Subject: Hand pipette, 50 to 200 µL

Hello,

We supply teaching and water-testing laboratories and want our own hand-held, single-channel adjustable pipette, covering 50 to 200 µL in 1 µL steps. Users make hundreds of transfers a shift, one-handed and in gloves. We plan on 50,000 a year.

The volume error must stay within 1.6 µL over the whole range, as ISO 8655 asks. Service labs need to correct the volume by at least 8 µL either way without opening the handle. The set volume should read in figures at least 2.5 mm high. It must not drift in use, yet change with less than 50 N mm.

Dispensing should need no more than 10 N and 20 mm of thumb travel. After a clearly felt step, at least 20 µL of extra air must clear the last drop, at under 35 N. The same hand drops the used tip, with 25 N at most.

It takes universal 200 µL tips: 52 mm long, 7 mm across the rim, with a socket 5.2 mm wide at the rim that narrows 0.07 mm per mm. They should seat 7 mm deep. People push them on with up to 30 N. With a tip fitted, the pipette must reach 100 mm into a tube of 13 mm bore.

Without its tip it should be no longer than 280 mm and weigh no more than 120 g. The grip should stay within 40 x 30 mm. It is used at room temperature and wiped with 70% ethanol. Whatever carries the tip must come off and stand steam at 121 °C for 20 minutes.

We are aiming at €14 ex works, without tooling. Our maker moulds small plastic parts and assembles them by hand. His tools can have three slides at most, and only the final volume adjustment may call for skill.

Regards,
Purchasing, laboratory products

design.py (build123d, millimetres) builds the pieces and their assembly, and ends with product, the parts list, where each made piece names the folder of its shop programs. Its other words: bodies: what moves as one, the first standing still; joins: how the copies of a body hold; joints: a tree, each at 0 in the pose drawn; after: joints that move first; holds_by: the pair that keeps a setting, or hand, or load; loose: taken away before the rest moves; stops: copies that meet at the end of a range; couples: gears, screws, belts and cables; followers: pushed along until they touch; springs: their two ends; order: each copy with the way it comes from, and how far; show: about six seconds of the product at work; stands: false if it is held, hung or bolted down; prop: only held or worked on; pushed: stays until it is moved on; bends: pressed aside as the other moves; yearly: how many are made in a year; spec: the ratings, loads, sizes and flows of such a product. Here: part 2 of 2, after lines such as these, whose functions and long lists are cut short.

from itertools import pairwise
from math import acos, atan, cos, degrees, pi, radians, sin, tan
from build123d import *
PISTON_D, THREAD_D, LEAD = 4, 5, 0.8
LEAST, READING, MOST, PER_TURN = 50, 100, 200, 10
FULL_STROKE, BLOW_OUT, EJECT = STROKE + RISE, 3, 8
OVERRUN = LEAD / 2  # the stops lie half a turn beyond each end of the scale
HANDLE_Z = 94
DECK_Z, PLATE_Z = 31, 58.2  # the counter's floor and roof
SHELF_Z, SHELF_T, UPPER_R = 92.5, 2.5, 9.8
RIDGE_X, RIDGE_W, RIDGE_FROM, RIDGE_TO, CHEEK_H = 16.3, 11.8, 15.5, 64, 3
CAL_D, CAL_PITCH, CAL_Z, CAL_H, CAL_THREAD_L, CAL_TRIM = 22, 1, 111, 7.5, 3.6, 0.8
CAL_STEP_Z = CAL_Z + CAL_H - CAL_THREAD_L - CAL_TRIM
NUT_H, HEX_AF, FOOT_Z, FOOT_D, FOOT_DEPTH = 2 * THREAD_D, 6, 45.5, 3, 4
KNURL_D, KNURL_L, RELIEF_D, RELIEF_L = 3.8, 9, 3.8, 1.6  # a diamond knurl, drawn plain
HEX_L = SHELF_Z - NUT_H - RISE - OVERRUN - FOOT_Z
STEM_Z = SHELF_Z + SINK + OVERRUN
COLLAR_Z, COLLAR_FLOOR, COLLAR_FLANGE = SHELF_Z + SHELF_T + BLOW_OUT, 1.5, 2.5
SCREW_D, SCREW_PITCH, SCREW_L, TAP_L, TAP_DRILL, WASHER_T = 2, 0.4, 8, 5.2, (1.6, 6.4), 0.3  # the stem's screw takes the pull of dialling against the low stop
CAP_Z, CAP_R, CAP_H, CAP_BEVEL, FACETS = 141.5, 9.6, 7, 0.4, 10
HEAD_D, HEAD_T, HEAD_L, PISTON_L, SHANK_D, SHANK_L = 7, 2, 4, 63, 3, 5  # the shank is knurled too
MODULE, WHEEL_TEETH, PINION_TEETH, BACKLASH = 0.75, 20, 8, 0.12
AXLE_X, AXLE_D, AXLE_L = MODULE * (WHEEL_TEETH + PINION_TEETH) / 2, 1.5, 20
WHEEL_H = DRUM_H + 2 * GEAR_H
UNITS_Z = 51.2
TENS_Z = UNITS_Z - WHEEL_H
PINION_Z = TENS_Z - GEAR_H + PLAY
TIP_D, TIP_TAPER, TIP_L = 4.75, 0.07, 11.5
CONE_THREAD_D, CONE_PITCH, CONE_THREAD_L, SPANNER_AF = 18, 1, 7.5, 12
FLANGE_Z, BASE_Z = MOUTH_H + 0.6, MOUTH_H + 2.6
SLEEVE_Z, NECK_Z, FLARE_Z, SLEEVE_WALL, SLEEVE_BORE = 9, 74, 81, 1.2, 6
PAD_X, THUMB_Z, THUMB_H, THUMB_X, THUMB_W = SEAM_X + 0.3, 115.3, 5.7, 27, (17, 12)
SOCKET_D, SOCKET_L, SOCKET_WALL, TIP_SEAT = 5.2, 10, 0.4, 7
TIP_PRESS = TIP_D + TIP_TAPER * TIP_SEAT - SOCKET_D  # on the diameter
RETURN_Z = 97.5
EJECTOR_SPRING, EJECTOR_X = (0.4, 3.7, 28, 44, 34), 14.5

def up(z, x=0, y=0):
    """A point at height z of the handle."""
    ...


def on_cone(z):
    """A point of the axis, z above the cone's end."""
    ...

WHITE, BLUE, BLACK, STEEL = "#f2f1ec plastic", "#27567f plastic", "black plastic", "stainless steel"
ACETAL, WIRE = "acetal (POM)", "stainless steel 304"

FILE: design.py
MADE = {
    "Handle": ("ABS", WHITE), "Rear cover": ("ABS", WHITE), "Hook cover": ("PP", BLUE), "Window": ("PC", "clear"),
    "Button cap": ("PP", BLUE), "Button stem": (ACETAL, WHITE), "Spindle": ("brass C360", "brass"), "Volume nut": (ACETAL, WHITE),
    "Calibration nut": (ACETAL, WHITE), "Stop collar": (ACETAL, WHITE), "Blow-out spring": (WIRE, STEEL),
    "Counter base": ("ABS", BLACK), "Hundreds wheel": (ACETAL, BLACK), "Tens wheel": (ACETAL, BLACK), "Units wheel": (ACETAL, BLACK),
    "Carry pinion": ("PA6", BLACK), "Click spring": ("stainless spring steel 301", STEEL),
    "Piston": ("stainless steel 316", STEEL), "Piston head": ("PVDF", BLACK), "Return spring": (WIRE, STEEL), "Seal bush": ("PP", BLACK),
    "Tip cone": ("PVDF", BLACK), "Ejector pusher": (ACETAL, BLUE), "Ejector spring": (WIRE, STEEL), "Ejector sleeve": ("PP", BLUE),
}


def thread(male, d, pitch, low, high):
    return {"male": male, "d": d, "pitch": pitch, "from": [0, 0, low], "to": [0, 0, high]}


THREADS = {
    "Handle": thread(False, CAL_D, CAL_PITCH, CAL_STEP_Z, CAL_Z + CAL_H + 2),
    "Calibration nut": thread(True, CAL_D, CAL_PITCH, CAL_H - CAL_THREAD_L, CAL_H),
    "Spindle": thread(True, THREAD_D, LEAD, HEX_L + RELIEF_L, STEM_Z - FOOT_Z),
    "Volume nut": thread(False, THREAD_D, LEAD, 0, NUT_H),
    "Counter base": thread(False, CONE_THREAD_D, CONE_PITCH, 0, CONE_THREAD_L + 1.5),
    "Tip cone": thread(True, CONE_THREAD_D, CONE_PITCH, HANDLE_Z + BASE_Z, HANDLE_Z + BASE_Z + CONE_THREAD_L),
}
PIECES = {name: {"folder": name.lower().replace(" ", "_").replace("-", "_"), "material": material, "finish": finish} for name, (material, finish) in MADE.items()}
for name, planned in THREADS.items():
    PIECES[name]["threads"] = [planned]
PIECES["Spindle"]["threads"].append(thread(False, SCREW_D, SCREW_PITCH, STEM_Z - FOOT_Z + KNURL_L - TAP_L, STEM_Z - FOOT_Z + KNURL_L))
PIECES["Click spring"]["flexible"] = True

UP, DOWN = [0, 0, 1], [0, 0, -1]
TURN_DOWN, TURN_UP = 360 * (LEAST - READING) / PER_TURN, 360 * (MOST - READING) / PER_TURN
STOP_DOWN, STOP_UP = TURN_DOWN - 360 * OVERRUN / LEAD, TURN_UP + 360 * OVERRUN / LEAD
CAL_TURN = 360 * CAL_TRIM / CAL_PITCH
SEALED = ["Return spring-1", ["Piston-1", "O-ring-1"], "silicone grease"]  # what every move of the piston works against
TIP_FIT, WEDGE = ["Pipette tip-1", "Tip cone-1"], TIP_PRESS / TIP_TAPER  # the tip grips over the last WEDGE of its way on
STRIKE = SLEEVE_Z - TIP_SEAT  # the sleeve's way to the tip's rim

product = {
    "name": "Adjustable single-channel pipette, 50-200 µL",
    "yearly": 50000,
    "stands": False,
    "pieces": {
        **PIECES,
        "Pinion axle": {"bought": "ISO2338 1.5x20", "material": "stainless steel 303", "finish": STEEL},
        "Cross pin": {"bought": "ISO2338 2x20", "material": "stainless steel 303", "finish": STEEL},
        "Stem screw": {"bought": "ISO7045 M2x8", "finish": STEEL},
        "Stem washer": {"bought": "ISO7089 M2", "finish": STEEL},
        "Friction ring": {"bought": "ORING 18x1.5", "material": "rubber NBR", "finish": "black rubber"},
        "O-ring": {"bought": "ORING 3.8x1.5", "material": "rubber FKM", "finish": "black rubber"},
        "Pipette tip": {"bought": "universal pipette tip 200 µL", "material": "PP medical", "finish": "clear", "grams": 0.22, "prop": True},
    },
    "bodies": {
        "handle": ["Handle-1"],
        "nut": ["Volume nut-1"],
        # The piston's head is only sprung against the spindle, and need not turn with it
        "spindle": ["Spindle-1", "Button stem-1", "Stem washer-1", "Stem screw-1", "Button cap-1", "Piston head-1", "Piston-1"],
        "calibration nut": ["Calibration nut-1", "Friction ring-1"],
        "collar": ["Stop collar-1"],
        "units wheel": ["Units wheel-1"],
        "upper pinion": ["Carry pinion-1"],
        "tens wheel": ["Tens wheel-1"],
        "lower pinion": ["Carry pinion-2"],
        "hundreds wheel": ["Hundreds wheel-1"],
        "ejector": ["Ejector pusher-1", "Ejector sleeve-1"],  # the pusher first takes up the latch's play
        "tip": ["Pipette tip-1"],
    },
    "joins": [
        ["Rear cover-1", "Handle-1", "weld"],  # ultrasonic
        ["Hook cover-1", "Handle-1", "snap"],
        *[[f"Cross pin-{k}", piece, "press"] for k in (1, 2) for piece in ("Handle-1", "Counter base-1")],
        ["Button stem-1", "Spindle-1", "press"],
        ["Button cap-1", "Button stem-1", "press"],  # its bead keeps it on if the fit relaxes
        ["Piston head-1", "Piston-1", "press"],
        ["Ejector sleeve-1", "Ejector pusher-1", "snap"],
    ],
    "joints": [
        {"name": "plunger", "type": "slide", "on": "handle", "moves": "nut", "at": up(SHELF_Z), "axis": DOWN, "range": [0, FULL_STROKE + BLOW_OUT],
         "after": {"volume": TURN_UP}},  # the stroke at 200 µL; it shortens with the setting, to 4 + 3 at 50 µL
        {"name": "volume", "type": "screw", "on": "nut", "moves": "spindle", "at": up(SHELF_Z), "axis": UP, "pitch": LEAD, "range": [STOP_DOWN, STOP_UP],
         "holds_by": ["Click spring-1", "Units wheel-1"]},
        {"name": "calibrate", "type": "screw", "on": "handle", "moves": "calibration nut", "at": up(CAL_Z), "axis": UP, "pitch": CAL_PITCH,
         "range": [-CAL_TURN, CAL_TURN], "holds_by": ["Friction ring-1", "Handle-1"]},
        {"name": "blow-out", "type": "slide", "on": "calibration nut", "moves": "collar", "at": up(COLLAR_Z), "axis": DOWN, "range": [0, BLOW_OUT]},
        {"name": "units", "type": "hinge", "on": "handle", "moves": "units wheel", "at": up(UNITS_Z), "axis": UP},
        {"name": "first carry", "type": "hinge", "on": "handle", "moves": "upper pinion", "at": up(PINION_Z + WHEEL_H, AXLE_X), "axis": UP},
        {"name": "tens", "type": "hinge", "on": "handle", "moves": "tens wheel", "at": up(TENS_Z), "axis": UP},
        {"name": "second carry", "type": "hinge", "on": "handle", "moves": "lower pinion", "at": up(PINION_Z, AXLE_X), "axis": UP},
        {"name": "hundreds", "type": "hinge", "on": "handle", "moves": "hundreds wheel", "at": up(DECK_Z), "axis": UP},
        {"name": "eject", "type": "slide", "on": "handle", "moves": "ejector", "at": up(RIDGE_TO, EJECTOR_X), "axis": DOWN, "range": [0, EJECT]},
        {"name": "tip", "type": "slide", "on": "handle", "moves": "tip", "at": on_cone(TIP_SEAT), "axis": DOWN, "range": [0, TIP_SEAT], "loose": True, "holds_by": TIP_FIT},
    ],
    "stops": [
        {"joint": "plunger", "at": 0, "between": ["Volume nut-1", "Handle-1"]},
        {"joint": "plunger", "at": FULL_STROKE + BLOW_OUT, "between": ["Button stem-1", "Stop collar-1"]},
        {"joint": "blow-out", "at": 0, "between": ["Stop collar-1", "Calibration nut-1"]},
        {"joint": "blow-out", "at": BLOW_OUT, "between": ["Stop collar-1", "Handle-1"]},
        {"joint": "volume", "at": STOP_DOWN, "between": ["Button stem-1", "Volume nut-1"]},
        {"joint": "volume", "at": STOP_UP, "between": ["Spindle-1", "Volume nut-1"]},
        {"joint": "eject", "at": 0, "between": ["Ejector sleeve-1", "Handle-1"]},
        {"joint": "eject", "at": EJECT, "between": ["Ejector pusher-1", "Handle-1"]},
    ],
    "couples": [
        {"follows": "units", "drive": "volume", "ratio": 1, "between": ["Units wheel-1", "Spindle-1"]},
        {"follows": "tens", "drive": "first carry", "ratio": -PINION_TEETH / WHEEL_TEETH, "between": ["Tens wheel-1", "Carry pinion-1"]},
        {"follows": "hundreds", "drive": "second carry", "ratio": -PINION_TEETH / WHEEL_TEETH, "between": ["Hundreds wheel-1", "Carry pinion-2"]},
    ],
    "followers": [
        {"joint": "blow-out", "between": ["Stop collar-1", "Button stem-1"], "toward": -1},
        {"joint": "first carry", "between": ["Carry pinion-1", "Units wheel-1"], "pushed": True},
        {"joint": "second carry", "between": ["Carry pinion-2", "Tens wheel-1"], "pushed": True},
        {"joint": "tip", "between": ["Pipette tip-1", "Ejector sleeve-1"], "pushed": True},
    ],
    "bends": [["Click spring-1", "Units wheel-1"]],
    "springs": [
        {"copy": "Return spring-1", "from": ["handle", on_cone(RETURN_Z)], "to": ["spindle", up(FOOT_Z - HEAD_T)]},
        {"copy": "Blow-out spring-1", "from": ["handle", up(SHELF_Z + SHELF_T)], "to": ["collar", up(CAL_Z - COLLAR_FLANGE)]},
        {"copy": "Ejector spring-1", "from": ["handle", up(RIDGE_TO, EJECTOR_X)], "to": ["ejector", up(RIDGE_TO + EJECTOR_SPRING[4], EJECTOR_X)]},
    ],
    "order": [
        {"put": ["Handle-1"]},
        {"group": "screw", "steps": [{"put": ["Spindle-1"]}, {"put": ["Volume nut-1"], "from": UP, "travel": 25}]},
        {"put": ["@screw"], "from": DOWN, "travel": 110},
        {"group": "braked nut", "steps": [{"put": ["Calibration nut-1"]}, {"put": ["Friction ring-1"], "from": DOWN, "travel": 5}]},
        # The spindle stands on an anvil in the empty handle while the stem is pressed on
        *[{"put": [copy], "from": UP, "travel": 55} for copy in ("Blow-out spring-1", "Stop collar-1", "@braked nut", "Button stem-1", "Stem washer-1", "Stem screw-1")],
        {"group": "counter", "steps": [
            {"put": ["Counter base-1"]},
            *[{"put": [copy], "from": UP, "travel": 35} for copy in ("Pinion axle-1", "Hundreds wheel-1", "Carry pinion-2", "Tens wheel-1",
                                                                    "Carry pinion-1", "Units wheel-1", "Window-1", "Click spring-1")]]},
        {"put": ["@counter"], "from": DOWN, "travel": 65},  # it is timed at the dial's low stop, which reads 045
        {"put": ["Cross pin-1", "Cross pin-2"], "from": [1, 0, 0], "travel": 30},
        {"group": "plunger rod", "steps": [{"put": ["Piston-1"]}, {"put": ["Piston head-1"], "from": UP, "travel": 10}]},
        {"group": "cone", "steps": [
            {"put": ["Tip cone-1"]},
            *[{"put": [copy], "from": UP, "travel": 75} for copy in ("O-ring-1", "Seal bush-1", "Return spring-1", "@plunger rod")]]},
        {"put": ["@cone"], "from": DOWN, "travel": 55},
        {"put": ["Ejector spring-1"], "from": UP, "travel": 70},
        {"put": ["Ejector pusher-1"], "from": UP, "travel": 150},
        {"put": ["Rear cover-1"], "from": [1, 0, 0], "travel": 15},
        {"put": ["Ejector sleeve-1"], "from": DOWN, "travel": 115},
        {"put": ["Button cap-1"], "from": UP, "travel": 10},
        {"put": ["Hook cover-1"], "from": UP, "travel": 15},
        {"put": ["Pipette tip-1"], "from": DOWN, "travel": 15},
    ],
    "show": [
        {"move": {"volume": TURN_UP}, "seconds": 2.5},
        {"move": {"plunger": FULL_STROKE}, "seconds": 0.6},
        {"move": {"plunger": 0}, "seconds": 0.7},
        {"move": {"plunger": FULL_STROKE}, "seconds": 0.6},
        {"move": {"plunger": FULL_STROKE + BLOW_OUT}, "seconds": 0.4},
        {"move": {"plunger": 0}, "seconds": 0.5},
        {"move": {"eject": EJECT}, "seconds": 1.5, "steady": True},
        {"move": {"eject": 0}, "seconds": 0.4},
    ],
    "spec": {
        "size": [63, 25, 243],  # without the tip
        "grams": 100,
        "mates": [["Tip cone-1", "tip cone 200"]],
        "wetted": ["Tip cone-1", "Piston-1", "O-ring-1"],  # only the tip holds liquid; these meet its vapour
        "meets": ["water", "ethanol", "autoclave"],
        "range_c": [5, 121],  # only the unscrewed cone is autoclaved; the whole is for room temperature
        "work": [{"drive": "plunger", "by": "finger", "out": "blow-out", "travel": BLOW_OUT},
                 {"drive": "volume", "by": "finger", "out": "units", "travel": STOP_UP - STOP_DOWN}],
        "loads": [{"joint": "plunger", "newtons": 35}, {"joint": "eject", "newtons": 25}, {"on": "Tip cone-1", "newtons": 30, "way": UP, "at": on_cone(0)}],
        "flows": [{"of": "air", "bar": 0.05, "in": on_cone(1), "out": on_cone(55), "bore": 2}],  # the passage ends under the piston
        "acts": [
            {"act": "volume dial", "joint": "volume", "from": 0, "to": TURN_UP, "grip": "Button cap-1", "at": up(CAP_Z + 3, CAP_R), "hold": "Handle-1",
             "by": ["Click spring-1", *SEALED],  # star and thread run dry, with a friction of 0.3
             "curve": [[0, 15], [8, 38], [18, 15], [30, 1], [36, 15], [44, 38], [TURN_UP - 28, 37], [TURN_UP - 6, 0], [TURN_UP, 3]], "source": "worked"},
            {"act": "tip on", "joint": "tip", "from": TIP_SEAT, "to": 0, "grip": "Pipette tip-1", "at": on_cone(TIP_SEAT - SOCKET_L), "hold": "Handle-1",  # the rack pushes under the ribs as the handle is lowered
             "by": [TIP_FIT], "curve": [[TIP_SEAT, 0], [WEDGE, 0], [0, 17]], "source": "worked"},
            {"act": "plunger first stop", "joint": "plunger", "from": 0, "to": FULL_STROKE, "grip": "Button cap-1", "at": up(CAP_Z + CAP_H), "hold": "Handle-1",
             "by": SEALED, "curve": [[0, 5.6], [0.5, 5.3], [FULL_STROKE, 7.2]], "source": "worked"},
            {"act": "aspirate", "joint": "plunger", "from": FULL_STROKE, "to": 0, "grip": "Button cap-1", "at": up(CAP_Z + CAP_H), "hold": "Handle-1",
             "by": SEALED, "curve": [[FULL_STROKE, -5.1], [0, -3.2]], "source": "worked"},
            {"act": "plunger blow-out", "joint": "plunger", "from": FULL_STROKE, "to": FULL_STROKE + BLOW_OUT, "grip": "Button cap-1", "at": up(CAP_Z + CAP_H), "hold": "Handle-1",
             "by": ["Blow-out spring-1", *SEALED], "curve": [[FULL_STROKE, 7.2], [FULL_STROKE + 0.1, 21.1], [FULL_STROKE + BLOW_OUT, 26.2]], "source": "worked"},
            {"act": "tip eject", "joint": "eject", "from": 0, "to": EJECT, "grip": "Ejector pusher-1", "at": up(THUMB_Z + 4.5, 19), "hold": "Handle-1",
             "by": ["Ejector spring-1", TIP_FIT], "curve": [[0, 2.2], [STRIKE, 2.7], [STRIKE + 0.05, 14.7], [STRIKE + WEDGE, 2.8], [EJECT, 4]], "source": "worked"},
        ],
    },
}
